Our robotics laboratory tests how small planetary rovers collect samples and carry structural beams in pairs.
We need a four-wheeled sample return rover with an arm and a gripper for this work.

1. Quantity: one a year.
2. On level ground, pick up 2 kg from the floor 400 mm ahead of the body, and hold it out 600 mm ahead at 450 mm height.
3. Carry one end of a beam on level ground, within 100 mm of the body's front. The hand must take 44.6 N sideways.
4. Drive at 0.15 m/s or more, drive sideways, and turn on the spot.
5. Keep all four wheels on the ground with any one on a 100 mm block.
6. Raise and lower the body by 150 mm, always with 200 mm clear beneath it.
7. Drive on 8° slopes with the 2 kg load, and hold the body level across them.
8. Parked size: at most 900 mm long, 650 mm wide and 900 mm high.
9. Mass ready to drive: 10.33 kg.
10. Run on 24 V from its own battery, for 90 minutes of driving.
11. A stop button must cut power to every motor. The arm must then keep its load up, and the rover must stay put on an 8° slope.
12. Carry our four-card PC/104 computer: cards 96 x 90 mm, stacked at 15.24 mm.
13. Give a stereo view of the ground from 200 mm ahead of the body, at every body height.
14. Work indoors on dry sand; powered joints must keep sand and dust out.

The maker is a prototype workshop with machining, sheet metal, welding, composites, 3D printing and electronics assembly. Outside suppliers do casting, moulding, gear cutting, heat treatment and coating.

## Design

**What the ground and the load ask**

I expect to exceed the mass target, so I size for 12.1 kg plus the 2 kg load. That is 138 N, or 35 N a wheel. A wheel that lifts its own share over a rock, at a lever of its full 100 mm radius, needs 3.5 N·m. The other hard case is the arm held straight out. The load alone then asks 2 x 9.81 x 0.753 = 14.8 N·m of the lift joint.

**Four wheels that follow the ground and lift the body**

Sprung wheels would stay down on a 100 mm block, but the body would sag as the arm reaches out. I use a rigid rocker on each side, joined through a differential. A 100 mm block under one wheel, on a 571 mm wheelbase, turns the rockers 10° against each other. That is 5° each from the body, and the stops stand at 25°.

To change height, four vertical slides would need four motors. Instead each rocker is split into two 270 mm legs, and one worm turns both of them opposite ways. Between 30° and 80° from the vertical they move the body 270 x (cos 30° - cos 80°) = 187 mm. Setting the two sides differently levels the body across a slope; 8° over the 480 mm track needs 67 mm. A parallel link beside each leg keeps its steering axis upright.

**One worm for two legs**

With the legs at 80°, a side carrying half the weight needs 69 N x 0.266 m = 18.4 N·m. The drive is rated at 25 N·m and peaks at 35. Its ratio is 83 in the gearhead, 30 in the worm and 63/17 in the leg gears, 9,230 in all. At about 27% efficiency the worm locks itself, so the body stays up without power. The worm runs in its own bushes between two thrust bearings, so the motor's shaft carries torque only. Milled ribs in the case stop the leg sectors 3° past their range.

**A differential inside the body**

A balance bar across the top would sweep through the space of arm and electronics. Four stock mitre gears, module 1.5 with 24 teeth, do the job in a box 74 mm square. The arm at full reach with its load puts an estimated 30 N·m on the rocker axis, half on each shaft. The half shafts are 7075 tube, 15 mm outside and 10 mm inside. Over 177 mm between pins they wind up 15 x 0.177 / (26.9 GPa x 3,990 mm⁴) = 0.025 rad. I accept that for the light shaft, and the inertial unit reads the tilt.

**Wheels and steering**

The steering axis passes through the wheel's centre, so driving forces have no lever about it. The bracket therefore bows round the rim. Steering reaches ±100°: driving sideways takes 90° and turning on the spot 50°. A 14 W gearmotor inside each hub gives 4.3 N·m at 20 rpm, which is 0.21 m/s. The wheel runs on two bearings round a fixed sleeve, and a sliding hexagon drives it, so the gearhead takes no bending. The rim is turned and milled from thick tube to a 0.8 mm wall with 60 cleats.

**An arm that folds beside itself**

A single link that holds the load far enough out would stand about 980 mm high when upright, even with the hand folded, and 900 mm is allowed. Two links of 295 and 285 mm fold side by side, 45 mm apart, with 13 mm between their tubes. The pinch point is 173 mm beyond the wrist, so the straight arm reaches 753 mm from its turning axis.

A 22 mm planetary gearmotor alone gives about 4 N·m, far too little for the lift. Each joint therefore adds a 100:1 strain wave set. The needs below include the arm's estimated weight.

- Lift: needs 22.1 N·m, rated 25.
- Elbow: needs 12.0 N·m, rated 14.
- Wrist: needs 3.7 N·m, rated 5.
- Turret: the beam's side force at 190 mm from its axis asks 8.5 N·m, rated 12.

Two preloaded angular contact bearings carry the turret. Their contact lines lie 31 mm apart, so 22.1 N·m loads them with 713 N, against 4.9 kN static capacity.

The gripper has two moving fingers on one shaft and a fixed lower finger. A worm set drives them and holds the grip without power.

**A body of thin sheet**

Tray and side walls are 1 mm 5052, cut by laser and bent. Thin sheet cannot carry the heavy loads, so two members do. Two tubes bonded to the differential case make a beam from wall to wall for the wheel loads. A 2.5 mm channel takes the arm's moment from the turret back to that case.

**Processes for one rover a year**

No piece repays a mould or die. Most structural pieces are turned or milled from 6061, with 7075 for the differential's shafts, the pivot posts and the bearing carriers. Worms and leg gears are 420 stainless, hardened at the teeth. The upper fingers and the encoder guard are printed in nylon powder. Motors, strain wave sets, bearings, worm wheels, mitre gears, sensors, computer and battery are bought.

**Stopping safely**

The button drops the relay that feeds all three driver boards, which cuts every motor's power, and the relays that short all the motors, which slows them to a crawl; then magnetic detents catch those of the wheels and the four arm joints. The worms hold shoulders and grip, and the gearing's drag holds the steering. At the lift, 8 mN·m x 35 x 100 gives 28 N·m. The elbow holds 17 N·m, and turret and wrist 10 each. The wheels hold 4 x 3 mN·m x 406 / 0.1 m = 49 N, while an 8° slope pulls with 19 N.

**Cables, assembly and service**

Thin PTFE cables run outside along legs and arm, tied down, with loops at the joints. The loops at turret and wrist bend on about 17 and 15 mm, tighter than the usual 21, so they will wear. This stays open: before release the loops must be widened, or a bending test must set when to change the cables. A corner comes off its leg once two pivot bolts, its plugs and its cable ties are undone.

The tray is filled first, then come the walls, differential, shoulders, legs, corners, arm and gripper. Each worm's shim is chosen at assembly to leave 0.05 mm of end play. Each strain wave generator enters last, turned slowly by its motor.

**Check against the brief**

1. One a year: met, without moulds or dies.
2. Reach: met. Holding out needs 690 mm from the turning axis and the floor 675, of 753. Tipping is to be tested: at full reach the weight lies 217 mm ahead of the rocker axis, of 286 mm with the legs as drawn. In the tallest stance it would tip, so that needs the limiter of point 7.
3. Beam: turret met, 8.5 of 12 N·m. Lower finger met, 44.6 x 59 / 136 mm³ = 19 MPa at its outer screw hole, of 276 MPa yield; force sensor met, 44.6 x 0.108 = 4.8 of 8 N·m. The side force also tilts the elbow's bearings with 44.6 x 0.36 = 16 N·m when the arm is folded, and the wrist's with 5.8; both are to be tested. At long reach the same force would overload the turret. Tipping is to be tested: the force shifts the weight about 156 mm of the 240 mm half-track. In the diamond of point 7 that leaves 0.35 x 286 = 100 mm fore and aft with the legs as drawn; where the weight lies with a beam in the hand must be worked out first.
4. Driving: met, 0.21 m/s; sideways and spot turns lie within ±100°.
5. Block: met, 9° of 25° at worst, in the tallest stance, where the wheelbase is 334 mm.
6. Height: met, 187 mm. The camera hoods hang lowest, 230 mm up in the lowest stance.
7. Slopes: levelling met, 67 of 187 mm. Motors met, 19 N of 4 x 4.3 / 0.1 = 172 N; traction on sand is to be tested. Stability is missed so far. The wheels' support is a diamond, not a rectangle, and only the controller keeps the load within it. In the tallest stance the loaded arm, held straight out, would bring the weight 30 / 138 = 0.217 m ahead of the rocker axis, past the front wheels at 0.167 m. The model that follows has no safeguard against this but the controller: before release, a separate limiter that opens the stop button's circuit before the weight leaves the diamond, the jolt of stopping included, must be fitted and tested. What it measures apart from the controller, and where it trips, has yet to be worked out.
8. Size: met, 771 x 564 x 794 mm.
9. Mass: missed, about 12.1 kg estimated with cables. Powered shoulders and sealed arm joints cost this weight. I see no cheap way to shed 1.8 kg, which the model that follows still carries, and need the laboratory's answer before pieces are ordered: will it accept the heavier rover, or which need would it give up?
10. Running time: 100 Wh at an estimated 2 A gives 2.1 h; to be tested.
11. Stop: power cut and holding torques met; the short crawl before the detents catch is to be tested.
12. Computer: met, four cards of 95.9 x 90.2 mm at 15.24 mm, on the tray's floor.
13. View: met, from 153 mm ahead of the front wall in the tallest stance.
14. Dust: O-rings, sealed bearings and closed cases protect the powered joints; to be tested. Work on sand is missed for the body: it is still open on top in the model, with no cover, so its electronics are exposed. A cover must close round the turret, yet leave room for the arm's cable, whose loop swings with the turret through 270° in the same opening. How it can do both has yet to be worked out, and it will add to the mass.

design.py (build123d, millimetres) builds the pieces and their assembly, and ends with product, the parts list, where each made piece names the folder of its shop programs. Its other words: bodies: what moves as one, the first standing still; joins: how the copies of a body hold; joints: a tree, each at 0 in the pose drawn; stops: copies that meet at the end of a range; loops: pins that close a linkage; couples: gears, screws, belts and cables; rolls: how it runs on the floor; order: each copy with the way it comes from, and how far; show: about six seconds of the product at work; along: threaded on before the wire is fixed; yearly: how many are made in a year; spec: the ratings, loads, sizes and flows of such a product; drives: what moves each axis; tools: tool points with their payload; harnesses: wires and cables with their ends, holds and runs, cut to length; tolerances: datums, sizes and fits that matter, by piece. Part 1 of 5:

FILE: design.py
"""Sample return rover: four steered wheels on split rockers, a four-axis arm and a three-finger gripper."""

import math
from collections import namedtuple

from build123d import *


X, Y, Z = Vector(1, 0, 0), Vector(0, 1, 0), Vector(0, 0, 1)
UP = (Align.CENTER, Align.CENTER, Align.MIN)
DOWN = (Align.CENTER, Align.CENTER, Align.MAX)


def polar(radius, angle):
    return radius * math.cos(math.radians(angle)), radius * math.sin(math.radians(angle))


def bolt_circle(d, count, start=0):
    return [polar(d / 2, start + 360 * k / count) for k in range(count)]


def four(x, y, about=(0, 0)):
    return [(about[0] + i * x, about[1] + j * y) for i in (-1, 1) for j in (-1, 1)]


# Fits and standard parts
LEAD = 0.4  # lead-in of seats and shaft ends
TIGHT, SLIP, BOND = 0.06, 0.05, 0.15  # on the diameter: pressed, piloted, bonded
PITCH = {2: 0.4, 2.5: 0.45, 3: 0.5, 4: 0.7, 5: 0.8}
CLEAR = {2: 2.4, 2.5: 2.9, 3: 3.4, 4: 4.5}
CAP_HEAD = {2: (3.8, 1.5), 2.5: (4.5, 2), 3: (5.5, 2.5), 4: (7, 3)}  # ISO 4762: head, key
BUTTON_HEAD = {3: (5.7, 1.65, 2), 4: (7.6, 2.2, 2.5)}  # ISO 7380: head, height, key
SUNK_HEAD = 6.72  # ISO 10642 M3
CLINCH_HOLE, STANDOFF_H = 4.2, 8
SPRING_PIN, TUBE_PIN, KEY_PIN, PIN_SHEAR_KN = 2.5, 3, 3, {2.5: 4.38, 3: 6.32, 4: 11.24}  # ISO 8752
DOWEL, DOWEL_L, DOWEL_IN, DOWEL_PLACE = 3, {2: 8, 3: 8, 4: 10}, 5, 0.016  # ISO 8734
CORD, GLAND_W, GLAND_DEEP, GLAND_GAP = 1.5, 2, 1.3, 0.2  # O-rings, squeezed 13%
SEAL_LEAD, SEAL_ANGLE = 0.6, 30  # the cone by which an O-ring enters its bore


class Bearing(namedtuple("Bearing", "name bore od width grip")):
    """grip: the light interference of its seats."""

    @property
    def journal(self):
        return round(self.bore + self.grip, 3)

    @property
    def seat(self):
        return round(self.od - self.grip, 3)


class Bush(namedtuple("Bush", "bore od length flange play")):
    """A polymer bush to ISO 3547: its flange is as thick as its wall, and counts in its length."""

    @property
    def lip(self):
        return (self.od - self.bore) / 2 if self.flange else 0


WHEEL_BEARING = Bearing("Wheel bearing", 25, 32, 4, 0.01)  # 6705
STEER_BEARING = Bearing("Steering bearing", 12, 24, 6, 0.006)  # 7901, angular contact, back to back
ROCKER_BEARING = Bearing("Rocker bearing", 15, 24, 5, 0.006)  # 6802
THRUST_D, THRUST_H, THRUST_WASHER = 12, 4, 1.2  # F5-12M at both ends of each worm
THRUST_SEAT, THRUST_SUNK = THRUST_D + 0.2, 2
PIVOT_BUSH, EYE_BUSH = Bush(8, 10, 4, 15, 0.05), Bush(8, 10, 12, 0, 0.05)
AXLE_BUSH, DEEP_BUSH, DIFF_BUSH = Bush(15, 17, 12, 23, 0.08), Bush(15, 17, 10, 0, 0.08), Bush(15, 17, 5, 23, 0.06)
SLEEVE_BUSH, WORM_BUSH, NOSE_BUSH = Bush(20, 23, 21.5, 30, 0.08), Bush(10, 12, 4, 0, 0.06), Bush(5, 7, 5, 0, 0.06)
BUSH_FLANGE, END_PLAY, WASHER_D, WASHER_T = PIVOT_BUSH.lip, 0.1, 24, 1.5
Ring = namedtuple("Ring", "groove od thick")
AXLE_CLIP, WHEEL_CLIP = Ring(14.3, 18.7, 1), Ring(24.2, 27.2, 0.7)  # DIN 471, and a light spiral ring
PIVOT_D, SLIT = PIVOT_BUSH.bore, 1.6

# Stance
TRACK, WHEEL_D, ROCKER_Z = 480, 200, 338
LEG, LEG_ANGLE = 270, 70  # from the vertical
KNEE_Y = 32  # from the steering axis
KNEE_Z = ROCKER_Z - polar(LEG, LEG_ANGLE)[0] - WHEEL_D / 2  # above the axle
AXLE_Y = polar(LEG, LEG_ANGLE)[1] + KNEE_Y
ROCK, SPREAD, STEER = 25, (30, 80), 100  # ranges

# Gearmotors, 22 mm, with encoders
MOTOR_D, ENCODER_D, MOTOR_PILOT, MOTOR_PILOT_H, MOTOR_THREAD = 22, 20, 9, 1.5, 6.5
MOTOR_SHAFT, MOTOR_FLAT, MOTOR_SHAFT_L, WHEEL_SHAFT = 5, 2, 14, 6
MOTOR_HOLES = bolt_circle(17, 3)
WHEEL_MOTOR_L, STEER_MOTOR_L, WORM_MOTOR_L, ARM_MOTOR_L, LIFT_MOTOR_L, ELBOW_MOTOR_L = 80, 66, 68, 60, 64, 60
MOTOR_LEAD, WHEEL_MOTOR_LEAD, LEAD_HOLE = 12, 20, 11  # the socket is in the side, this far from the rear end
MOTOR_PLUG, CAMERA_PLUG, SERIAL_PLUG, BATTERY_PLUG, PLUG_IN = (8, 5), (7.8, 4.5), (9.8, 4.5), (10.2, 5.2), 6  # DF11 6, PH 3, PH 4, XT30
POT_D, POT_H = 24, 4.5  # hollow-shaft potentiometer
POT_LUG_D, POT_LUG_R, POT_LUG_ANGLES, POT_SCREW = 5.5, 15, (-60, 60), 2  # at shoulders and rocker it is screwed on by two lugs
POT_LUGS = [polar(POT_LUG_R, angle) for angle in POT_LUG_ANGLES]

# Wheel: z runs outward along the axle from the middle of the tread
TREAD, CROWN, RIM_OPEN = 74, 12, 172
RIM_WALL, RIM_SIDE, RIM_COVE = 0.8, 0.8, 10
CLEATS, CLEAT_H, CLEAT_FLOOR, CLEAT_R = 60, 1.3, 2, 4.2
TREAD_GROOVES_Z, TREAD_GROOVE_W, TREAD_GROOVE_DEEP = (-14, 14), 3, 1
RIB_Z, RIB_T, RIB_D, LUG_R, LUG_D = 20, 1.3, 171, 5.5, 151
SCALLOP_D, SCALLOP_R, SCALLOP_ANGLES = 40, 74, (20, 40)  # cut from the rib between its lugs
SPOKES, SPOKE_W, SPOKE_T, SPOKE_RING, SPOKE_PAD, SPOKE_PAD_T, WINDOW_R = 6, 8, 3, 168, 152, 5, 4.5
RIM_HOLES, HUB_HOLES = bolt_circle(162, SPOKES), bolt_circle(43, SPOKES)
HUB_D, HUB_Z, HUB_BOSS, HUB_END, BARREL_D = 48, 35, 18, 42, 34.6
WHEEL_BEARINGS_Z = (-3, 25)
BARREL_POCKET, BARREL_POCKETS = 4.5, bolt_circle(41.5, SPOKES, 20) + bolt_circle(41.5, SPOKES, 40)  # behind the hub
SLEEVE_END, SLEEVE_COLLAR, WHEEL_MOTOR_Z, SLEEVE_NOSE, SLEEVE_BORE = -53, 27, 28, 32, 22.4
CAP_H, CAP_CONE, CAP_POINT = 14, 10, 1.5
CAP_SPIGOT, CAP_BORE = 4, 20.5
HEX_AF, HEX_L, HEX_PLAY = 13, HUB_END - HUB_Z, SLIP

# Wheel bracket: x outward, z up from the axle
BRACKET_T, BRACKET_X, CLAMP_D, CLAMP_SCREW_Z = 12, (-26, -12), 32, -19.5
BOW_X, BOW_Z, BOW_IN, BOW_OUT = -30, 91, 14, 30  # the bow round the rim
BOW_HOLE, BOW_ANGLES, STEM_HOLES_Z = 10, (110, 142, 174, 206, 238), (28, 41, 54)
PAD_D, PAD_Z, PAD_T = 38, 105, 9
PAD_TOP = PAD_Z + PAD_T

# Steering unit: y toward the shoulder, z up from the axle
SPINDLE_FLANGE, SPINDLE_FLANGE_T, SPINDLE_PILOT, SPINDLE_HOLES = 32, 3, 10, bolt_circle(23.5, 4, 45)
SPINDLE_THREAD, SPINDLE_PITCH, SPINDLE_NUT_H, SPINDLE_TOP = 10, 0.75, 5, 145
SPINDLE_POCKET, SPINDLE_POCKETS = 6.5, bolt_circle(23.5, 4)  # lightening holes, which the bracket closes
STEER_BEARINGS_Z = (118, 127)
NUT_Z = STEER_BEARINGS_Z[1] + STEER_BEARING.width
HOUSING_D, HOUSING_Z, HEAD_Z, HEAD_PILOT, POCKET_R = 52, 116, 134, 27, 19.3
HEAD_FLANGE, HEAD_W, HEAD_L, STEER_POT_Z, STEER_MOTOR_Z, MOTOR_WALL = 3, 28, 40, 139, 149, 3
HEAD_HOLES = four(20.5, 8)
HEAD_POCKET, HEAD_POCKET_DEEP, HEAD_POCKETS = 6.5, 5.5, four(8.5, 15.5)  # in its underside
STEER_PINS = [polar(22.5, way * (157 - STEER)) for way in (-1, 1)]  # the bracket meets them just past its range
LEAD_BUSH_D, LEAD_BUSH_L, LEAD_SLOT = 6, 4, 5
CHEEK_T, CHEEK_EDGE, CHEEK_HOLES = 2, 7, [(-16, 143.5), (16, 143.5)]

# Worm set and spur stage
WORM_MODULE, WORM_PD, WORM_TEETH, WORM_FACE, WORM_HUB_D, WORM_HUB_Z, WORM_PIN_Z = 1, 12, 30, 10, 13, 8.9, 6.6
WORM_WHEEL_HOLE, WORM_WHEEL_HOLES = 4.5, bolt_circle(18.5, 8, 22.5)
WORM_REACH, WORM_L, WORM_PLATE, WORM_NECK, WORM_SOCKET = 25, 16, 7, 9, 7.2  # z from the motor's face
WORM_WALL, NOSE_Z = WORM_PLATE + WORM_BUSH.length, 37
SHIM_BORE, SHIM_T, WORM_PLAY = 6, 0.3, 0.05  # DIN 988: each worm's shim is chosen from 0.1 to 0.5 to leave this end play
WORM_END = NOSE_Z - SHIM_T - WORM_PLAY - THRUST_H
WORM_CENTRES = (WORM_PD + WORM_MODULE * WORM_TEETH) / 2
MODULE, GEAR_TEETH, PINION_TEETH, GEAR_FACE, BACKLASH = 1, 63, 17, 5, 0.1
COUNTER_ANGLE = math.degrees(math.acos(WORM_CENTRES / (MODULE * (GEAR_TEETH + PINION_TEETH) / 2)))
COUNTER_Y = WORM_CENTRES * math.tan(math.radians(COUNTER_ANGLE))
COUNTERS = [(-WORM_CENTRES, COUNTER_Y), (WORM_CENTRES, COUNTER_Y)]
COUNTER_TURNS = (180 / WORM_TEETH, 180)  # timed to the worm
LEG_TURNS = (270 - LEG_ANGLE, 270 + LEG_ANGLE)
GEAR_PITCH, SECTOR_TEETH, SECTOR_LEAN = 360 / GEAR_TEETH, 13, LEG_ANGLE - sum(SPREAD) / 2
FLANK_R, SECTOR_HALF = 28, SECTOR_TEETH * GEAR_PITCH / 2  # where a sector's straight flanks end
GEAR_HOLE, GEAR_HOLES = 9, [polar(21.5, way * 17) for way in (-1, 1)]
COLLAR_D = 11


def sector_turn(line, pinion, lean):
    """Where a sector's middle tooth points: it meets its pinion, on the line of centres, halfway through the leg's travel."""
    tooth = line - (pinion - line - 180) * PINION_TEETH / GEAR_TEETH + GEAR_PITCH / 2
    return tooth + GEAR_PITCH * round((line + lean - tooth) / GEAR_PITCH)


GEAR_TURNS = [sector_turn(180 - COUNTER_ANGLE, COUNTER_TURNS[0], -SECTOR_LEAN), sector_turn(COUNTER_ANGLE, COUNTER_TURNS[1], SECTOR_LEAN)]

# Shoulder: z outward along the rocker axis from the case's split, y up
CASE_X, CASE_HALF, CASE_R, CASE_TOP, CASE_CORNER = 224.5, 16.5, 40, 129, 10
CASE_WALL, CASE_SKIN, CASE_LAND, CASE_BOSS, CASE_FILLET = 1.5, 1.3, 13.5, 3.8, 3.2
CASE_SCREWS, CASE_DOWELS = [(-36, 15), (36, 15), (-33.5, 122.5), (33.5, 122.5)], [(-36, 75), (36, 75)]
CASE_HUB_D, CASE_HUB_L, PLUG_HOLE, PLUG_DOME = 25, 11, 22, 4
SHOULDER_MOTOR_Y = COUNTER_Y + WORM_REACH
SHOULDER_PLUG = (0, SHOULDER_MOTOR_Y + WORM_MOTOR_L - MOTOR_LEAD)
HATCH, HATCH_T, HATCH_AT, HATCH_OPEN = (40, 38), 1, (0, 100), (22, 30)
HATCH_HOLES = [(way * 16, HATCH_AT[1]) for way in (-1, 1)]
PLATE_L, DOWEL_X = 34, 6.5
STEADY_D, STEADY_W, STEADY_BACK, STEADY_FOOT, STEADY_Y = 28, 14, -2, (19, 7), -23
GEAR_Z = CASE_LAND - BUSH_FLANGE - END_PLAY
STOP_RIB_W, STOP_RIB_H, STOP_RIB_BACK = 4, 4.5, 1.5  # the legs' end stops: width, height over the land, set-back from a flank's end
STOP_RIB_ANGLES = (205, 90)  # from y, of the stop for the legs closed and for the legs spread
STOP_RIB_SUNK = 0.05  # fillets run this far into the round wall, and so end without a feather edge
LEG_Z = TRACK / 2 - CASE_X
LEG_HUB_T, LEG_HUBS_Z, LEG_HUB_D, LEG_FLATS = 9, (27.5, 17.5), (30, 38), (18, 26)  # inner gear's leg, outer gear's leg
LEG_SCREWS_X = [-d / 2 - 5 for d in LEG_HUB_D]  # each hub is clamped on a hexagon
GEAR_SEAL, DEEP_BUSH_Z = 29, LEG_HUBS_Z[0] - 1.5
GEAR_HUBS = (AXLE_BUSH.flange, GEAR_SEAL + 2 * (GLAND_DEEP - GLAND_GAP))
STRAP_Z, STRAP_T, STRAP_R = LEG_HUBS_Z[0] + LEG_HUB_T + END_PLAY + WASHER_T, 4, 17
LINK_OUT, LINK_RISE = 13, SHOULDER_MOTOR_Y - WORM_PLATE / 2  # the link's pins from the leg's
LINK_PINS = [(-LINK_OUT, LINK_RISE), (LINK_OUT, LINK_RISE)]
TRAIN_DOWELS = [(way * DOWEL_X, y) for y in (STEADY_Y, LINK_RISE) for way in (-1, 1)]  # of the worm's steady and the motor plate
KNEE_PIN, LINK_PIN = (KNEE_Y, KNEE_Z), (KNEE_Y - LINK_OUT, KNEE_Z + LINK_RISE)

# Legs and parallel links
LEG_D, LEG_WALL, LEG_BLOCK, LEG_ROOT, LEG_SPIGOT, LEG_CORE = 25, 0.8, (44, 56), 26, 16, 21
LEG_HOLE, LEG_HOLE_X = 13, 32
KNEE_R, KNEE_L, KNEE_CORE = 8, 20, 16
KNEE_W = HEAD_W - 2 * (BUSH_FLANGE + END_PLAY)
LEG_TUBE_L = LEG - LEG_BLOCK[1] - KNEE_L
LINK_D, LINK_WALL, EYE_R, EYE_L, EYE_SPIGOT, JOURNAL = 10, 0.8, 7, 13, 12, 12.6
LINK_TUBE_L = LEG - 2 * EYE_L
LINK_Z = (CASE_HALF + LEG_Z + HEAD_W / 2) / 2

# Body: z up from the underside of the floor
BODY_W, BODY_L, FLOOR_Z, FRONT_H, REAR_H = 364, 430, 307, 92, 123
TRAY_T, SIDE_T, FLANGE_H, FLANGE_BACK, FLANGE_END = 1, 1, 14.5, 17, 4
SIDE_X = BODY_W / 2 - SIDE_T
LIP_X, LIP_W, DECK_W, DECK_END = (82, 128), 32, 52, -90
REAR_LIP = 12
DECK_HOLE_IN = 10
DECK_LINE = ((-BODY_L / 2, FRONT_H - SIDE_T), (DECK_END, REAR_H))
SCREW_IN = 8.5
FLOOR_SCREWS_Y, FRONT_SCREWS_Z, REAR_SCREWS_Z = (-180, -108, -36, 36, 108, 180), (25, 75), (25, 105)
SIDE_SCREWS = ([(y, SCREW_IN) for y in FLOOR_SCREWS_Y] + [(SCREW_IN - BODY_L / 2, z) for z in FRONT_SCREWS_Z]
               + [(BODY_L / 2 - SCREW_IN, z) for z in REAR_SCREWS_Z])
AXIS_H = ROCKER_Z - FLOOR_Z
CROSS_AT, CROSS_D, CROSS_WALL, PLUG_L, PLUG_HEAD = (150, 110), 20, 0.8, 10, 1.5
BED_T, BED_W, BED_SIDE, BED_FRONT, BED_GAP, BED_SCALLOP, BED_WINDOW = 2.5, 84, 22, 15, 8, 16, (54, 70, 14)
BED_TOP, BED_START = TRAY_T + BED_T, TRAY_T - BODY_L / 2
GROMMET_HOLE, GROMMET_RIM, GROMMET_LIP, THICK_BORE, MIDDLE_BORE, THIN_BORE, PLUG_BORE = 8, 2.5, 2, 5.8, 4.6, 3.2, 2.8
MOUNT_W, MOUNT_H = 12.5, 3.5  # tie mounts
SIDE_GROMMETS = {"front": (-62, 55), "rear": (62, 55), "middle": (0, 62)}
DECK_SLOPE = math.degrees(math.atan2(DECK_LINE[1][1] - DECK_LINE[0][1], DECK_LINE[1][0] - DECK_LINE[0][0]))
ANTENNA_BACK, ANTENNA_IN, ANTENNA_HOLE, ANTENNA_THREAD = 12, 29, 6.5, 11  # on the left deck, from its rear end and its outer edge
SWIVEL_D, SWIVEL_Z = 9, 14
WHIP_L, WHIP_D, WHIP_LEAN, KNOB_D, KNOB_L, PIP_D, PIP_L = 98, 4.5, 7, 6.5, 7, 3, 6  # it leans outward

# Differential and rocker pivots
AXLE_D, AXLE_BORE, AXLE_PIN = ROCKER_BEARING.bore, 10, 4
AXLE_END = CASE_X + STRAP_Z + STRAP_T + 4
MITRE_MODULE, MITRE_TEETH, MITRE_FACE, MITRE_NOSE, MITRE_BACK, MITRE_HUB, MITRE_PIN_Z = 1.5, 24, 7, 14, 30, 22, 25
DIFF_IN = MITRE_BACK + END_PLAY + BUSH_FLANGE
DIFF_OUT, DIFF_WALL, DIFF_BEVEL, DIFF_PAD, DIFF_TOP, DIFF_BOSS, DIFF_SOCKET, LID_T = 37, 2, 15, 36, 21, 30, 15, 1
DIFF_HOLES, DIFF_FOOT = four((DIFF_IN + DIFF_OUT) / 2, 14), AXIS_H - BED_TOP
DIFF_SOLE_T, DIFF_SOLE_R, DIFF_SOLE_HOLES = 6, 4, four(32.5, 32.5)
AXLE_TUBE_L = SIDE_X - 3 - DIFF_OUT
SPACER_D, SPACER_L, LIP_BORE = 17.8, 4, 21  # the spacer is faced to suit the body's width
PIVOT_FLANGE, PIVOT_FLANGE_T, PIVOT_BARREL, PIVOT_SPIGOT, PIVOT_SPIGOT_L, PIVOT_HOLES = 48, 4.5, 32, LEG_D - 2 * LEG_WALL, 12, four(16, 13)
PIVOT_L = CASE_X - CASE_HALF - CASE_HUB_L - SPACER_L - BODY_W / 2
SKIRT_END = CASE_X - CASE_HALF - 1 - BODY_W / 2
AXLE_PINS_Z = (MITRE_PIN_Z, CASE_X - CASE_HALF - CASE_HUB_L / 2)
NOTCH_Z = AXLE_PINS_Z[1] - AXLE_PIN / 2 - 1 - BODY_W / 2

# Stereo head: z forward from the front wall, y up from the underside of the floor
CAMERAS = [(-57.5, -14.5), (57.5, -14.5)]
BAR_W, BAR_Y, BAR_T = 165, (-27, 14), 6
BAR_SCREWS, BED_SCREWS = ([(-x, 10.5), (x, 10.5)] for x in (72, 31))
BAR_HOLES = BAR_SCREWS + BED_SCREWS
BAR_BAY, BAR_RIB, BAR_SKIN = (58, 35), 2.5, 1.5
BAR_POCKET, BAR_POCKET_Y = (46, 11, 4.2), 1  # behind each hood
HOOD_W, HOOD_H, HOOD_L, HOOD_RISE, HOOD_WALL, HOOD_BACK = 50, 33, 34, 9, 1.2, 2
HOOD_POCKET, HOOD_POCKET_DEEP = (46, 5), 9  # in the back of its brow
CAMERA_BOX, LENS_D, CAMERA_SCREWS = (36, 26, 28), 14, (-13, 13)
LENS_L = BAR_T + HOOD_L - 3  # so near the hood's mouth the lens sees the ground from 80 ahead, 75 degrees down
CAMERA_SOCKET = (0, -5, -CAMERA_BOX[2])

# Electronics on the floor
BOARD_T = 1.6
DRIVER_SIZE, DRIVER_HOLES, DRIVERS = (110, 72), (50, 31), [(118, -75), (-118, -75), (118, -165)]  # right side, left side, arm
DRIVER_SOCKETS = {"J1": (-35, -27), "J2": (-28, 27), "J3": (8, 27), "J4": (35, 27), "J5": (-17, -30)}
POWER_SIZE, POWER_HOLES, POWER_AT = (96, 76), (43, 33), (-124, 150)
POWER_SOCKETS = {"J1": (29, 28), "J2": (8, 28), "J3": (-22, 23), "J4": (5.5, -28), "J5": (-29.5, -28), "J6": (-12, -28), "J7": (27, -28)}
PC104, PC104_PITCH, PC104_CARDS, COMPUTER_AT = (95.89, 90.17), 15.24, 4, (0, 122)  # PC/104 stack, with that standard's holes
PC104_HOLES = [(PC104[0] / 2 - v, u - PC104[1] / 2) for u, v in ((5.08, 5.08), (85.09, 5.08), (8.89, 90.81), (82.55, 90.81))]
IMU_BOX, IMU_HOLES, IMU_AT = (50, 45, 30), (20, 17), (-120, -165)
MODEM_BOX, MODEM_HOLES, MODEM_AT, MODEM_JACK = (80, 50, 16), (34, 19), (-124, 65), (-28, 8)
BATTERY_BOX, BATTERY_AT, HOOP_W, HOOP_FOOT, HOOP_TAB, HOOP_PLAY = (90, 44, 74), (112, 120), 44, 15, 12, 0.2
BATTERY_SOCKET = (-32, BATTERY_BOX[1] / 2, 44)
HOOP_HOLES = [(way * (BATTERY_BOX[0] / 2 + 9), 0) for way in (-1, 1)]
HOOP_WINDOW_W, HOOP_WINDOW_R, HOOP_WINDOWS = 26, 6, (70, 50)  # their lengths in its top and in its legs
FLOOR_GROMMETS = {"left floor": (-52, -100), "right floor": (52, -100)}
BENCH_AT, BENCH_D, BENCH_HOLE, BENCH_IN, BENCH_OUT = (-20, 194), 8, 8.2, 8, 10  # M8 socket under the floor, IEC 61076-2-104
FLOOR_MOUNTS = {"floor left": (-128, 5, 90), "floor middle": (0, 64, 0), "floor right": (80, 5, 90),
                "floor front": (-64, -138, 70)}  # x, y and the cable's heading
REAR_MOUNTS, FRONT_MOUNT, WALL_MOUNT, CASE_MOUNT = {"rear right": (35, 48), "rear left": (-50, 48)}, (62, 48), (-36, 58), (0, 82)
LID_MOUNTS, CHEEK_MOUNT_Z, LIFT_MOUNT = {"left lid": -22, "arm lid": 4, "right lid": 22}, 147.2, (10, -17.5)
STOP_AT, STOP_HOLE, SWITCH_AT, SWITCH_HOLE = (-120, 98), 16.2, (-70, 98), 12.2
SWITCH_BOX, SWITCH_D, SWITCH_BUSH, SWITCH_LUGS = (18, 28), 12, 9, four(4.5, 9)
STOP_DEEP, SWITCH_DEEP, SMA_D, UNIT_THREAD, SOCKET_H = 30, 19, 6.35, 6.5, 7
COMPUTER_TOP = STANDOFF_H + (PC104_CARDS - 1) * PC104_PITCH + BOARD_T
COMPUTER_SOCKETS = {"rocker": (0, -48, -22, -X, 3), "control": (0, -48, 16, -X, 7),  # card, x, y, way out, pins: inputs and outputs
                    "power": (1, -48, -2, -X, 4), "bench": (1, -20, 45, Y, 4),  # processor
                    "left camera": (2, -22, -45, -Y, 3), "right camera": (2, 22, -45, -Y, 3),  # frame grabber
                    "right": (3, 19, -37, Z, 3), "left": (3, -19, -37, Z, 3), "arm": (3, 4, -19, Z, 3),  # serial ports
                    "inertial": (3, -30, -19, Z, 4), "modem": (3, -30, 19, Z, 4)}
STANDOFFS = [p for at in DRIVERS for p in four(*DRIVER_HOLES, at)] + four(*POWER_HOLES, POWER_AT)

# Arm
TURRET_AT, TURRET_TOP, LIFT_Z, UPPER_ARM, FOREARM = (0, -165), 421, 464, 295, 285
UPPER_X, FORE_X, HAND_X, HAND_PITCH = -2, -47, -113, 25
ARM_D, ARM_BORE, FORE_BORE, ARM_SPIGOT, SPIGOT_WALL = 32, 29, 30, 18, 1.5
ARM_CORE, FORE_CORE = ARM_BORE - 2 * SPIGOT_WALL, FORE_BORE - 2 * SPIGOT_WALL
BASE_D, BASE_T, BASE_PILOT, COLUMN_D, BASE_HOLES = 69, 5, 36, 27, bolt_circle(60, 6, 30)

# Arm joints: z toward the motor from the circular spline's seat
Gearset = namedtuple("Gearset", "name od width pitch holes screw cup boss pilot boss_circle boss_screw dowel bearing seat_end seal drum cap cap_holes spare_holes")
LARGE = Gearset("Lift", 60, 6.5, 43.18, bolt_circle(54, 6, 30), 3, 21.4, 27.2, 11, 19, 4, 3,
                Bearing("Lift bearing", 50, 62, 6, 0.016), -23.7, 61, 72, 3, bolt_circle(67, 8, 22.5), bolt_circle(54, 6))  # size 17, 6710
MEDIUM = Gearset("Arm", 50, 6, 35.56, bolt_circle(44, 8, 22.5), 3, 18.5, 23, 11, 17, 3, 3,
                 Bearing("Arm bearing", 40, 50, 6, 0.016), -23.7, 51, 60, 2.5, bolt_circle(55, 6, 30), [])  # size 14, 6708
SMALL = Gearset("Wrist", 40, 5, 27.94, bolt_circle(35, 6, 30), 2.5, 17.2, 17.5, 7, 12.5, 2, 2,
                Bearing("Wrist bearing", 35, 44, 5, 0.016), -23.7, 43, 54, 2.5, bolt_circle(49, 6, 30), [])  # size 11, 6707
# The turret bears the arm's whole moment on two 71808, back to back and preloaded: their lines of contact lie 31 apart on the axis.
SLEWING = MEDIUM._replace(bearing=Bearing("Turret bearing", 40, 52, 7, 0.01), seat_end=-22, drum=62, cap_holes=bolt_circle(56.5, 6, 30))
BOSS_SCREW_L = {2: 8, 3: 8, 4: 10}
SPLINE_PILOT, MOUNT_PILOT, JOINT_GAP, CUP_FLOOR = 1.5, 3, 0.5, 3
CARRIER_FLANGE, CARRIER_SHOULDER, CARRIER_END, SPIRAL_T, SEAL_Z = 5, -5.5, -27, 1, -3
TURRET_PITCH, TURRET_NUT_D, TURRET_NUT_H, TURRET_RELIEF = 0.75, 50, 5, (SLEWING.seat_end + 0.7, SLEWING.seat_end - 0.8)
SPANNER_PIN, SPANNER_DEEP, SPANNER_HOLES = 2.6, 3.5, bolt_circle(45, 4, 45)  # in the nut's face, for a face spanner with 2.5 pins

# A ring magnet with two poles turns with each drum. Two Hall sensors in the mount, a quarter turn apart, read the sine and the cosine of
# the joint's angle, which is thus known in any pose as soon as the power is on
HALL_D, HALL_DEEP, HALL_OUT, HALL_Z, MAGNET_WALL, MAGNET_H = 5, 3, 2, 4, 1.5, 2
HALL_ANGLES = {"turret": (135, 45), "lift": (135, 45), "elbow": (225, 315), "wrist": (135, 225)}  # from each mount's x

# Just past either end of its range, a joint's pin meets one of two tabs. The pin is in the drum and the tabs are on the mount;
# at the turret it is the other way round
OVERRUN, STOP_PIN_L, STOP_PIN_IN, TAB_W, TAB_T, TAB_OVER, TAB_BLEND, STOP_EAR = 3, 12, 8, 7, 5, 2.5, 2.2, 10


class Stop(namedtuple("Stop", "range pin radius angle way")):
    """angle: where the pin stands among the tabs as drawn; way: the sense in which it goes round as the joint's value rises."""

    @property
    def at(self):
        return polar(self.radius, self.angle)

    @property
    def tabs(self):
        past = OVERRUN + math.degrees(math.asin((TAB_W + self.pin) / 2 / self.radius))
        return [self.angle + self.way * (end + side * past) for end, side in zip(self.range, (-1, 1))]

    def plan(self, d, z):
        return tabbed(d, self.radius + TAB_OVER, TAB_W, self.tabs, z)


ARM_STOPS = {"turret": Stop((-135, 135), 4, 34, 270, 1), "lift": Stop((-20, 120), 4, 38, 180, 1),
             "elbow": Stop((0, 175), 4, 32.5, 180, -1), "wrist": Stop((-135, 65), 3, 28.5, -40, -1)}

# Mounts, drums and clamps of the arm
WAVE_HUB, WAVE_SET_Z, MOUNT_FLANGE_Z, ARM_MOTOR_Z, MOUNT_BORE, MOUNT_BARREL = 12, 9, 12, 16, 23, 28
BUNG = 4  # the set screw that closes the hole for the wave generator's key
DRUM_W, LIFT_NECK, DRUM_NECK, NECK_BEVEL, WRIST_NECK = 32, 54, 48, 17, 29
TURRET_CAP_D, TURRET_CAP_T, FOOT_T, FOOT_W, FOOT_HOLES = 64, 6, 5.5, 32, four(10, 12)
TURRET_COUNTERBORE = 5.5  # DIN 974 for M2.5
FOOT_DOWEL, FOOT_DOWELS = 4, [(0, -12), (0, 12)]  # they locate the lift mount and carry the turret's torque
ELBOW_CLAMP_D, ELBOW_NECK, ELBOW_SCREW_Y, ELBOW_SCREWS_Z, EAR_W = 37, 32, 23.5, (-8, 8), 16
ELBOW_POCKET, ELBOW_POCKET_DEEP = (25, 9), 1.5
WRIST_CLAMP_D, WRIST_CLAMP_W, WRIST_SCREW_X = 35, 14, -22
KEY_ANGLE, KEY_IN, KEY_L, KEY_DEEP = -45, 2.5, 5, 4.5  # a pin in the barrel clocks each clamp by a notch, away from the slit
PLUG_D, PLUG_X = 16, -9  # grease plug on the wrist drum

# Gripper: x forward from the wrist axis, y up
SENSOR_D, SENSOR_X, SENSOR_T, SENSOR_HOLES, SENSOR_FLANGE, SENSOR_SOCKET = 40, 22, 14, four(7, 14.5), 4, 5.5
PALM_X = SENSOR_X + SENSOR_T
PALM_Y, PALM_W, GRIP_MOTOR_Y, GRIP_Z = (-14, 55), 40, 42, -1
KNUCKLE = (PALM_X + WORM_REACH, GRIP_MOTOR_Y - WORM_CENTRES)
FORK_W, FORK_GAP, FORK_Y, FORK_FLOOR, FORK_NOSE, FORK_RIB = 22, 17, (-4, 34.5), 2, 17, 3
COWL_FLANGE, COWL_TOP, COWL_WALL, COWL_APRON = 6, 51, 1.5, 3
COWL_SCREWS, COWL_DOWELS = ([(y, -z), (y, z)] for y, z in ((39, 15.5), (49.5, 15.5)))
GUARD_BOX, GUARD_OFFSET, GUARD_R, GUARD_VENT = (32, 28, 31), 3, 1.5, (13, 4)  # wide, high, long; its middle lies toward the wrist
GUARD_WALL, GUARD_DEEP, GUARD_GAP, GUARD_SLOT = 1.6, 5, 0.3, 12
FINGER_HUB_D, FINGER_HUB_W, FINGER_ROOT, FINGER_EDGE = 18, 12, 9.5, 3
FINGER_Z = FORK_W / 2 + BUSH_FLANGE + END_PLAY + FINGER_HUB_W / 2  # of the cross pins and of the tips
FINGER_SPLAY, FINGER_W, FINGER_H = 13, (17, 14), (16, 12.5)  # how much further out the root stands; sizes at the root and at the cap
FINGER_TIP, TIP_ANGLE, FINGER_BACK, FINGER_BELLY, FINGER_BEND = (121, -39), -42, 168, 134, (14, 5)  # from the tip to the bend, outside and inside
TIP_D, TIP_L, TIP_RUBBER, TIP_STRETCH = 12, 28, 2.5, 0.4  # each cap is stretched over a round peg
THUMB_X, THUMB_W, THUMB_H, THUMB_HOOK, THUMB_SCREWS = 45, 10, 9, 6, (51, 71)
BEAM_X = 130  # where a beam hangs
BLADE_W, BLADE_EDGE, BLADE_FLARE = 40, 1.5, (142, 154)  # the lower finger's broad nose under the caps


# ---------------------------------------------------------------- Sketches and features

def outline(corners, plane=Plane.XY):
    """A sketch through corners (x, y) or (x, y, size): a positive size rounds the corner, a negative one bevels it."""
    with BuildSketch(plane) as sketch:
        with BuildLine():
            Polyline([corner[:2] for corner in corners], close=True)
        make_face()
        for x, y, size in (corner for corner in corners if len(corner) == 3):
            vertex = sketch.vertices().sort_by_distance((x, y, 0))[0]
            if size > 0:
                fillet(vertex, size)
            else:
                chamfer(vertex, -size)
    return sketch.sketch


def turning(*corners):
    """The half section of a round piece, from corners (diameter, z) or (diameter, z, size)."""
    return outline([(d / 2, *rest) for d, *rest in corners], Plane.XZ)


def keyhole(d, width, length, angle=0, plane=Plane.XY, blend=4.5):
    """A circle with a straight neck that reaches length from its centre."""
    with BuildSketch(plane) as sketch:
        Circle(d / 2)
        Rectangle(length, width, rotation=angle, align=(Align.MIN, Align.CENTER))
        fillet(on_circle(sketch, d, angle), blend)
    return sketch.sketch


def on_circle(sketch, d, angle):
    """The two corners on a circle about the origin that lie nearest to an angle."""
    corners = sketch.vertices().filter_by(lambda v: abs(math.hypot(v.X, v.Y) - d / 2) < 0.001)
    return corners.sort_by_distance((*polar(d / 2, angle), 0))[:2]


def teeth(module, count, plane=Plane.XY, turn=0, backlash=BACKLASH, addendum=1):
    """Involute teeth of 20 degrees, the first at the angle turn."""
    pitch, pressure = module * count / 2, math.radians(20)
    base, root, tip = pitch * math.cos(pressure), pitch - 1.25 * module, pitch + addendum * module
    foot = max(base, root + 0.1 * module)

    def flank(radius, tooth, side):
        roll = math.acos(min(base / radius, 1))
        half = (math.pi * module / 2 - backlash) / (2 * pitch) + math.tan(pressure) - pressure - math.tan(roll) + roll
        return polar(radius, turn + 360 * tooth / count + side * math.degrees(half))

    with BuildSketch(plane) as sketch:
        edges = []
        for k in range(count):
            for side in (-1, 1):
                edges.append(Edge.make_line(flank(root, k, side), flank(foot, k, side)))
                edges.append(Edge.make_three_point_arc(*(flank(r, k, side) for r in (foot, pitch, tip))))
            edges.append(Edge.make_line(flank(tip, k, -1), flank(tip, k, 1)))
            edges.append(Edge.make_line(flank(root, k, 1), flank(root, k + 1, -1)))
        make_face(edges)
    return sketch.sketch


def drill(at, way, d, depth, lead=0):
    """A hole from the point at, with a lead-in or countersink of 90 degrees."""
    with Locations(Plane(origin=at, z_dir=way)):
        Cylinder(d / 2, depth, align=UP, mode=Mode.SUBTRACT)
        if lead:
            Cone(d / 2 + lead, d / 2, lead, align=UP, mode=Mode.SUBTRACT)


def tap(at, way, d, depth):
    """A blind tapped hole; the tap drill runs two pitches further."""
    drill(at, way, d, depth)
    drill(at, way, d - PITCH[d], depth + 2 * PITCH[d])


def holes(points, d):
    """Through holes along z."""
    with Locations(*points):
        Hole(d / 2)


def cross_hole(z, d, way=X):
    with Locations(Plane(origin=(0, 0, z), z_dir=way)):
        Hole(d / 2)


def block(xs, ys, zs, mode=Mode.ADD):
    with Locations((min(xs), min(ys), min(zs))):
        Box(*(abs(b - a) for a, b in (xs, ys, zs)), align=Align.MIN, mode=mode)


def disc(d, z0, z1, at=(0, 0), mode=Mode.ADD):
    with Locations((*at, min(z0, z1))):
        Cylinder(d / 2, abs(z1 - z0), align=UP, mode=mode)


def spigot(at, way, bore, length, pin=TUBE_PIN):
    """A plug that is bonded into a tube of that bore, and clocked by a cross pin along z."""
    plane, radius = Plane(origin=at, z_dir=way), (bore - BOND) / 2
    with Locations(plane):
        Cylinder(radius, length - LEAD, align=UP)
    with Locations(plane.offset(length - LEAD)):
        Cone(radius, radius - LEAD, LEAD, align=UP)
    drill(plane.origin + way * length / 2 - Z * bore / 2, Z, pin, bore)


def flange(corner, back, up, length, height, t):
    """A flange bent square at an inside radius of t. corner: the middle of its outer edge; back: into the parent sheet."""
    section = outline([(3 * t, 0), (0, 0, 2 * t), (0, height), (t, height), (t, t, t), (3 * t, t)],
                      Plane(origin=corner, x_dir=back, z_dir=back.cross(up)))
    extrude(section, length / 2, both=True)


def dowel_hole(at, way, d=DOWEL):
    """A blind reamed hole; its drill runs further."""
    drill(at, way, d, DOWEL_IN)
    drill(at, way, d - 0.2, DOWEL_IN + 1)


def gland(seal, z):
    """The corners of the groove for an O-ring of that bore, toward +z."""
    land = seal + 2 * (GLAND_DEEP - GLAND_GAP)
    return [(land, z - GLAND_W / 2), (seal, z - GLAND_W / 2), (seal, z + GLAND_W / 2), (land, z + GLAND_W / 2)]


def seal_bore(top, seal, depth):
    """The bore in which an O-ring runs, from the height top downward, with its lead-in."""
    r = seal / 2 + GLAND_DEEP
    with Locations((0, 0, top)):
        Cylinder(r, depth, align=DOWN, mode=Mode.SUBTRACT)
        Cone(r, r + SEAL_LEAD, SEAL_LEAD / math.tan(math.radians(SEAL_ANGLE)), align=DOWN, mode=Mode.SUBTRACT)


def tabbed(d, reach, width, angles, z):
    """A circle with straight tabs, which end on a circle of radius reach."""
    with BuildSketch(Plane.XY.offset(z)) as sketch:
        Circle(d / 2)
        for angle in angles:
            Rectangle(reach + 1, width, rotation=angle, align=(Align.MIN, Align.CENTER))
            fillet(on_circle(sketch, d, angle), TAB_BLEND)
        Circle(reach, mode=Mode.INTERSECT)
    return sketch.sketch


def d_shape(d, flat, z):
    with BuildSketch(Plane.XY.offset(z)) as sketch:
        Circle(d / 2)
        with Locations((flat, 0)):
            Rectangle(d, d, align=(Align.MIN, Align.CENTER), mode=Mode.SUBTRACT)
    return sketch.sketch


def hexagon(across, z):
    """A hexagon with a flat toward +x."""
    with BuildSketch(Plane.XY.offset(z)) as sketch:
        RegularPolygon(across / 2, 6, major_radius=False, rotation=30)
    return sketch.sketch


def tube(d, bore, length):
    with BuildPart() as piece:
        Cylinder(d / 2, length, align=UP)
        Hole(bore / 2)
    return piece.part


def pinned_tube(d, bore, length, lap, pin=TUBE_PIN):
    with BuildPart() as piece:
        add(tube(d, bore, length))
        for z in (lap / 2, length - lap / 2):
            cross_hole(z, pin, Y)
    return piece.part


# ---------------------------------------------------------------- Wheels

def make_rim():
    half, root = TREAD / 2, WHEEL_D / 2 - CLEAT_H
    inside, side = 2 * (root - RIM_WALL), half - RIM_SIDE
    lugs = LUG_D - 1
    with BuildPart() as rim:
        revolve(turning((RIM_OPEN, -half), (WHEEL_D, -half, CROWN), (WHEEL_D, half, CROWN), (RIM_OPEN, half), (RIM_OPEN, side),
                        (inside, side, RIM_COVE), (inside, RIB_Z), (lugs, RIB_Z), (lugs, RIB_Z - RIB_T), (inside, RIB_Z - RIB_T),
                        (inside, -side, RIM_COVE), (RIM_OPEN, -side)), Axis.Z)
        for z in TREAD_GROOVES_Z:
            with Locations((0, 0, z - TREAD_GROOVE_W / 2)):
                add(tube(WHEEL_D + 2, WHEEL_D - 2 * TREAD_GROOVE_DEEP, TREAD_GROOVE_W), mode=Mode.SUBTRACT)
        with BuildSketch():  # the grooves between the cleats
            with PolarLocations(root + CLEAT_R, CLEATS):
                SlotCenterToCenter(CLEAT_FLOOR, 2 * CLEAT_R, rotation=90)
        extrude(amount=half, both=True, mode=Mode.SUBTRACT)
        with BuildSketch(Plane.XY.offset(RIB_Z)) as opening:  # the rib keeps a lug for each spoke
            Circle(RIB_D / 2)
            with PolarLocations(RIB_D / 2, SPOKES):
                RectangleRounded(RIB_D - LUG_D, 2 * LUG_R, LUG_R - 1, mode=Mode.SUBTRACT)
            fillet(opening.vertices().filter_by(lambda v: math.hypot(v.X, v.Y) > RIB_D / 2 - 0.01), WINDOW_R)
        extrude(amount=-RIB_T, mode=Mode.SUBTRACT)
        with BuildSketch(Plane.XY.offset(RIB_Z)):
            with PolarLocations(0, SPOKES):
                SlotArc(Edge.make_circle(SCALLOP_R, Plane.XY, *SCALLOP_ANGLES), SCALLOP_D)
        extrude(amount=-RIB_T, mode=Mode.SUBTRACT)
        holes(RIM_HOLES, CLEAR[3])
    return rim.part


def make_spoked_hub():
    face, pad = HUB_Z + SPOKE_T, RIB_Z + SPOKE_PAD_T
    with BuildPart() as hub:
        revolve(turning((0, HUB_Z), (HUB_D, HUB_Z), (HUB_D, HUB_Z - 1), (HUB_D + 3, HUB_Z - 1), (SPOKE_PAD, RIB_Z), (RIB_D, RIB_Z),
                        (RIB_D, pad), (SPOKE_PAD - 8, pad), (HUB_D + 3, face), (HUB_BOSS, face), (HUB_BOSS, HUB_END, -1), (0, HUB_END)), Axis.Z)
        with BuildSketch() as windows:
            Circle(SPOKE_RING / 2)
            Circle(HUB_D / 2 + 2, mode=Mode.SUBTRACT)
            with PolarLocations(0, SPOKES):
                Rectangle(RIB_D, SPOKE_W, align=(Align.MIN, Align.CENTER), mode=Mode.SUBTRACT)
            fillet(windows.vertices(), WINDOW_R)
        extrude(amount=HUB_END, mode=Mode.SUBTRACT)
        extrude(hexagon(HEX_AF + HEX_PLAY, HUB_Z), HUB_END - HUB_Z, mode=Mode.SUBTRACT)
        holes(HUB_HOLES, CLEAR[2.5])
        holes(RIM_HOLES, 3)
    return hub.part


def make_hub_barrel():
    seat, (first, second) = WHEEL_BEARING.seat, WHEEL_BEARINGS_Z
    shoulder, neck = first + WHEEL_BEARING.width, HUB_Z - 5
    with BuildPart() as barrel:
        revolve(turning((seat, first, -LEAD), (BARREL_D, first), (BARREL_D, neck), (HUB_D - SLIP, neck), (HUB_D - SLIP, HUB_Z, -LEAD),
                        (seat, HUB_Z, -LEAD), (seat, second), (seat - 1.6, second), (seat - 1.6, shoulder), (seat, shoulder)), Axis.Z)
        holes(HUB_HOLES, 2.5)
        holes(BARREL_POCKETS, BARREL_POCKET)
    return barrel.part


def make_drive_sleeve():
    d, seat, groove = WHEEL_BEARING.bore, WHEEL_BEARING.journal, WHEEL_BEARINGS_Z[1] + WHEEL_BEARING.width
    groove_end = groove + WHEEL_CLIP.thick + END_PLAY
    with BuildPart() as sleeve:
        revolve(turning((SLEEVE_BORE, SLEEVE_END, -0.3), (d, SLEEVE_END, -0.3), (d, BRACKET_X[1]), (SLEEVE_COLLAR, BRACKET_X[1]),
                        (SLEEVE_COLLAR, WHEEL_BEARINGS_Z[0]), (seat, WHEEL_BEARINGS_Z[0]), (seat, groove), (WHEEL_CLIP.groove, groove),
                        (WHEEL_CLIP.groove, groove_end), (seat, groove_end), (seat, SLEEVE_NOSE, -LEAD), (MOTOR_PILOT, SLEEVE_NOSE),
                        (MOTOR_PILOT, WHEEL_MOTOR_Z), (SLEEVE_BORE, WHEEL_MOTOR_Z)), Axis.Z)
        holes(MOTOR_HOLES, CLEAR[2.5])
        drill((-d / 2, 0, WHEEL_MOTOR_Z - WHEEL_MOTOR_L + WHEEL_MOTOR_LEAD), X, LEAD_HOLE, d / 2)  # inside the rim
    return sleeve.part


def make_motor_cap():
    """A pointed cap that closes the drive sleeve."""
    d, barrel, spigot_d = WHEEL_BEARING.bore, CAP_H - CAP_CONE, SLEEVE_BORE + TIGHT
    with BuildPart() as cap:
        revolve(turning((0, CAP_H), (CAP_POINT, CAP_H), (d, barrel, 3), (d, 0), (spigot_d, 0), (spigot_d, -CAP_SPIGOT, -LEAD),
                        (CAP_BORE, -CAP_SPIGOT), (CAP_BORE, barrel), (0, barrel)), Axis.Z)
    return cap.part


def make_drive_hexagon():
    with BuildPart() as drive:
        extrude(hexagon(HEX_AF, 0), HEX_L)
        extrude(d_shape(WHEEL_SHAFT + SLIP, MOTOR_FLAT + SLIP / 2, 0), HEX_L, mode=Mode.SUBTRACT)
        drill((HEX_AF / 2, 0, HEX_L / 2), -X, 3, HEX_AF / 2)
    return drive.part


def make_wheel_bracket():
    (stem_in, stem_out), half = BRACKET_X, BRACKET_T / 2
    with BuildPart() as bracket:
        extrude(outline([(0, PAD_Z), (BOW_X - BOW_IN, PAD_Z, BOW_IN - 1), (BOW_X - BOW_IN, BOW_Z - 9, BOW_IN - 1), (stem_out, 62, 12),
                         (stem_out, 0), (stem_in, 0), (stem_in, 53, 8), (BOW_X - BOW_OUT, BOW_Z - 18, BOW_OUT - 2),
                         (BOW_X - BOW_OUT, BOW_Z + BOW_OUT, BOW_OUT - 6), (BOW_X - 2, BOW_Z + BOW_OUT, 3), (BOW_X + 3, PAD_TOP, 4.5),
                         (0, PAD_TOP)], Plane.XZ), half, both=True)
        extrude(keyhole(PAD_D, BRACKET_T, -BOW_X - 5, 180, Plane.XY.offset(PAD_Z), 3.5), PAD_T)
        extrude(keyhole(CLAMP_D, BRACKET_T, 5 - CLAMP_SCREW_Z, -90, Plane.YZ.offset(stem_in), 1.6), stem_out - stem_in)
        extrude(keyhole(CLAMP_D, BRACKET_T, CLAMP_D, 90, Plane.YZ.offset(stem_in)), stem_out - stem_in)
        drill((stem_out, 0, 0), -X, WHEEL_BEARING.bore, stem_out - stem_in, LEAD)
        for x, z in [polar((BOW_IN + BOW_OUT) / 2, angle) for angle in BOW_ANGLES]:
            drill((BOW_X + x, half, BOW_Z + z), -Y, BOW_HOLE, BRACKET_T)
        for z in STEM_HOLES_Z:
            drill((sum(BRACKET_X) / 2, half, z), -Y, BOW_HOLE - 2, BRACKET_T)
        block(BRACKET_X, (-SLIT / 2, SLIT / 2), (-CLAMP_D, 0), Mode.SUBTRACT)
        drill((sum(BRACKET_X) / 2, half, CLAMP_SCREW_Z), -Y, CLEAR[4], half)
        drill((sum(BRACKET_X) / 2, 0, CLAMP_SCREW_Z), -Y, 4, half)
        drill((0, 0, PAD_TOP), -Z, SPINDLE_PILOT, PAD_T, LEAD)
        for x, y in SPINDLE_HOLES:
            drill((x, y, PAD_TOP), -Z, 3, PAD_T)
    return bracket.part

# ---------------------------------------------------------------- Steering

def make_steering_spindle():
    top, seat, pilot = PAD_TOP + SPINDLE_FLANGE_T, STEER_BEARING.journal, SPINDLE_PILOT - SLIP
    relief, thread_end = SPINDLE_THREAD - 1.2, NUT_Z + SPINDLE_NUT_H + 0.5
    with BuildPart() as spindle:
        revolve(turning((7, PAD_TOP - 3), (pilot, PAD_TOP - 3, -LEAD), (pilot, PAD_TOP), (SPINDLE_FLANGE, PAD_TOP), (SPINDLE_FLANGE, top),
                        (seat + 3, top), (seat + 3, STEER_BEARINGS_Z[0]), (seat, STEER_BEARINGS_Z[0]), (seat, NUT_Z - 1, -LEAD),
                        (relief, NUT_Z - 1), (relief, NUT_Z + 0.5), (SPINDLE_THREAD, NUT_Z + 0.5), (SPINDLE_THREAD, thread_end, -0.5),
                        (PIVOT_D, thread_end), (PIVOT_D, SPINDLE_TOP, -0.3), (0, SPINDLE_TOP), (0, NUT_Z - 3), (7, NUT_Z - 3)), Axis.Z)
        extrude(d_shape(MOTOR_SHAFT + SLIP, MOTOR_FLAT + SLIP / 2, SPINDLE_TOP), NUT_Z - 3 - SPINDLE_TOP, mode=Mode.SUBTRACT)
        for x, y in SPINDLE_POCKETS:
            drill((x, y, top), -Z, SPINDLE_POCKET, SPINDLE_FLANGE_T)
        for x, y in SPINDLE_HOLES:
            drill((x, y, top), -Z, CLEAR[3], SPINDLE_FLANGE_T, (SUNK_HEAD - CLEAR[3]) / 2)
    return spindle.part


def make_steering_housing():
    seat, (low, high) = STEER_BEARING.seat, STEER_BEARINGS_Z
    with BuildPart() as housing:
        revolve(turning((SPINDLE_FLANGE + 1, HOUSING_Z), (HOUSING_D, HOUSING_Z, -1.5), (HOUSING_D, HEAD_Z), (HEAD_PILOT - SLIP, HEAD_Z),
                        (HEAD_PILOT - SLIP, HEAD_Z + 1, -0.3), (seat, HEAD_Z + 1, -LEAD), (seat, high), (seat - 3, high),
                        (seat - 3, low + STEER_BEARING.width), (seat, low + STEER_BEARING.width), (seat, low, -LEAD), (SPINDLE_FLANGE + 1, low)), Axis.Z)
        with BuildSketch(Plane.XY.offset(HEAD_Z)):  # lightening pockets
            for start in (81, 226):
                SlotArc(Edge.make_circle(POCKET_R, start_angle=start, end_angle=start + 53), 11.4)
            with PolarLocations(POCKET_R, 2):
                Circle(5)
        extrude(amount=low + 1.5 - HEAD_Z, mode=Mode.SUBTRACT)
        for x, y in HEAD_HOLES:
            tap((x, y, HEAD_Z), -Z, 3, 6)
        for x, y in STEER_PINS:
            drill((x, y, HOUSING_Z), Z, 3, HEAD_Z - HOUSING_Z)
    return housing.part


def make_steering_head():
    with BuildPart() as head:
        disc(HOUSING_D, HEAD_Z, HEAD_Z + HEAD_FLANGE)
        with BuildSketch(Plane.XY.offset(HEAD_Z)):
            RectangleRounded(HEAD_W, HEAD_L, 1.5)
        extrude(amount=STEER_MOTOR_Z - HEAD_Z)
        for x, y in HEAD_POCKETS:
            drill((x, y, HEAD_Z), Z, HEAD_POCKET, HEAD_POCKET_DEEP)
        drill((0, 0, HEAD_Z), Z, HEAD_PILOT, 1.2, 0.3)
        drill((0, 0, HEAD_Z), Z, POT_D, STEER_POT_Z + POT_H - HEAD_Z)
        drill((0, 0, HEAD_Z), Z, MOTOR_D, STEER_MOTOR_Z - MOTOR_WALL - HEAD_Z)
        drill((0, 0, STEER_MOTOR_Z), -Z, MOTOR_PILOT, MOTOR_WALL, 0.3)
        for points, size in (([(y, x) for x, y in MOTOR_HOLES], 2.5), (HEAD_HOLES, 3)):
            for x, y in points:
                drill((x, y, HEAD_Z), Z, CLEAR[size], STEER_MOTOR_Z - HEAD_Z)
        drill((0, -HEAD_L / 2, STEER_POT_Z + POT_H / 2), Y, LEAD_BUSH_D, HEAD_L / 2, 0.3)  # the potentiometer's leads
        with BuildSketch(Plane.XY.offset(HEAD_Z)):  # they lie in this slot while it goes in
            with Locations((0, LEAD_BUSH_L - HEAD_L / 2 + POT_D / 4)):
                SlotOverall(POT_D / 2, LEAD_SLOT, rotation=90)
        extrude(amount=STEER_POT_Z + POT_H - HEAD_Z, mode=Mode.SUBTRACT)
        drill((0, HEAD_L / 2, STEER_POT_Z + POT_H / 2), -Y, 3, HEAD_L / 2)  # its set screw
        for way in (-1, 1):
            for y, z in CHEEK_HOLES:
                tap((way * HEAD_W / 2, y, z), -way * X, 3, 7)
    return head.part


def make_steering_cheek():
    foot, (knee_y, knee_z), (link_y, link_z) = HEAD_Z + HEAD_FLANGE + 0.5, KNEE_PIN, LINK_PIN
    with BuildPart() as cheek:
        extrude(outline([(-HEAD_L / 2 - 1, foot, 2), (knee_y + CHEEK_EDGE, foot, 6), (knee_y + CHEEK_EDGE, knee_z + 4, 6),
                         (link_y + CHEEK_EDGE - 1, link_z + CHEEK_EDGE, 5), (link_y - CHEEK_EDGE, link_z + CHEEK_EDGE, 5),
                         (-HEAD_L / 2 - 1, STEER_MOTOR_Z + 2, 6)]), CHEEK_T)
        extrude(outline([(-9, STEER_MOTOR_Z + 5, 4), (knee_y - 2, STEER_MOTOR_Z + 5, 4), (link_y - 1, link_z - 1, 4)]), CHEEK_T, mode=Mode.SUBTRACT)
        holes(CHEEK_HOLES, CLEAR[3])
        holes([KNEE_PIN, LINK_PIN], CLEAR[4])
    return cheek.part


def post(length, journal):
    """A hollow pivot that an M4 bolt clamps endwise; the journal starts at z = 0."""
    d = PIVOT_D - SLIP
    end = [(d, journal), (COLLAR_D, journal), (COLLAR_D, length, -0.3)] if journal < length else [(d, length, -0.3)]
    with BuildPart() as piece:
        revolve(turning((4.2, 0), (d, 0, -0.3), *end, (4.2, length)), Axis.Z)
    return piece.part


def make_knee_post():
    return post(HEAD_W, HEAD_W)


def make_link_post():
    return post(HEAD_W, JOURNAL)


def make_shoulder_post():
    return post(STRAP_Z - CASE_HALF, JOURNAL)


# ---------------------------------------------------------------- Legs

def make_knee_fitting():
    half = LEG_D / 2
    with BuildPart() as knee:
        extrude(outline([(KNEE_R, -KNEE_R + 2, KNEE_R - 1), (KNEE_R, KNEE_R - 2, KNEE_R - 1), (2 - KNEE_L, half), (-KNEE_L, half),
                         (-KNEE_L, -half), (2 - KNEE_L, -half)]), KNEE_W / 2, both=True)
        spigot((-KNEE_L, 0, 0), -X, LEG_D - 2 * LEG_WALL, LEG_SPIGOT)
        drill((-KNEE_L - LEG_SPIGOT, 0, 0), X, LEG_CORE, LEG_SPIGOT + 6)
        drill((-KNEE_L, 0, 0), X, KNEE_CORE, KNEE_L - KNEE_R)
        for way in (-1, 1):
            drill((0, 0, way * KNEE_W / 2), -way * Z, PIVOT_BUSH.od, KNEE_W, 0.3)
    return knee.part


def leg_hub(k):
    """A slit hub on the rocker axis, cranked into the plane of the legs; the leg runs along x."""
    z, (start, end), half, screw = LEG_HUBS_Z[k], LEG_BLOCK, LEG_ROOT / 2, LEG_SCREWS_X[k]
    with BuildPart() as hub:
        extrude(keyhole(LEG_HUB_D[k], LEG_ROOT, end, plane=Plane.XY.offset(z), blend=10), LEG_HUB_T)
        extrude(keyhole(LEG_HUB_D[k], EAR_W, 4.5 - screw, 180, Plane.XY.offset(z), 4.2), LEG_HUB_T)
        block((start, end), (-half, half), (LEG_Z - half, max(LEG_Z + half, z + LEG_HUB_T)))
        spigot((end, 0, LEG_Z), X, LEG_D - 2 * LEG_WALL, LEG_SPIGOT)
        drill((end + LEG_SPIGOT, 0, LEG_Z), -X, LEG_CORE, LEG_SPIGOT + 9)
        extrude(hexagon(LEG_FLATS[k], z), LEG_HUB_T, mode=Mode.SUBTRACT)
        holes([(LEG_HOLE_X, 0)], LEG_HOLE)
        block((2 * screw, 0), (-SLIT / 2, SLIT / 2), (z, z + LEG_HUB_T), Mode.SUBTRACT)
        drill((screw, -EAR_W / 2, z + LEG_HUB_T / 2), Y, CLEAR[4], EAR_W / 2)
        drill((screw, 0, z + LEG_HUB_T / 2), Y, 4, EAR_W / 2)
    return hub.part


def make_outer_leg_hub():
    return leg_hub(0)


def make_inner_leg_hub():
    return leg_hub(1)


def make_leg_tube():
    return pinned_tube(LEG_D, LEG_D - 2 * LEG_WALL, LEG_TUBE_L, LEG_SPIGOT)


def make_link_tube():
    return pinned_tube(LINK_D, LINK_D - 2 * LINK_WALL, LINK_TUBE_L, EYE_SPIGOT, SPRING_PIN)


def make_link_eye():
    with BuildPart() as eye:
        extrude(keyhole(2 * EYE_R, LINK_D, EYE_L), LINK_D / 2, both=True)
        spigot((EYE_L, 0, 0), X, LINK_D - 2 * LINK_WALL, EYE_SPIGOT, SPRING_PIN)
        drill((0, 0, LINK_D / 2), -Z, EYE_BUSH.od, LINK_D, 0.3)
    return eye.part


# ---------------------------------------------------------------- Shoulders

def case_outline(inset=0):
    r = CASE_R - inset
    with BuildSketch() as sketch:
        Circle(r)
        Rectangle(2 * r, CASE_TOP - inset, align=(Align.CENTER, Align.MIN))
        fillet(sketch.vertices().group_by(Axis.Y)[-1], CASE_CORNER - inset)
    return sketch.sketch


def case_room():
    """The room inside the wall, less the bosses of screws and dowels."""
    with BuildSketch() as room:
        add(case_outline(CASE_WALL))
        for x, y in CASE_SCREWS + CASE_DOWELS:
            high = CASE_CORNER if y > CASE_TOP - CASE_CORNER else 0
            with Locations((x + math.copysign(CASE_CORNER / 2, x), y + high / 2)):
                RectangleRounded(2 * CASE_BOSS + CASE_CORNER, 2 * CASE_BOSS + high, CASE_BOSS - 1.3, mode=Mode.SUBTRACT)
        fillet(room.vertices().filter_by(lambda v: v.Y > 1 and max(abs(v.X) - CASE_R, v.Y - CASE_TOP) > -CASE_WALL - 0.01), CASE_FILLET)
    return room.sketch


def stop_ribs(way):
    """The corners of two ribs off the wall. Just past either end of a leg's travel, a flank of its sector lies flat on the end of one."""
    k, ribs = (way + 1) // 2, []
    x, y = polar(FLANK_R, SECTOR_HALF)
    flare = math.degrees(math.atan2(y - GEAR_HUBS[k] / 2, x))
    for end, side, angle in zip(SPREAD, (-way, way), STOP_RIB_ANGLES):
        turn = GEAR_TURNS[k] + way * (end - LEG_ANGLE) + side * OVERRUN
        along = [polar(-back, turn + side * flare) for back in (STOP_RIB_BACK, STOP_RIB_BACK + STOP_RIB_W)]
        face = shifted(along, polar(FLANK_R, turn + side * SECTOR_HALF))
        ribs.append(face + shifted(face[::-1], polar(CASE_R, 90 + way * angle)))
    return ribs
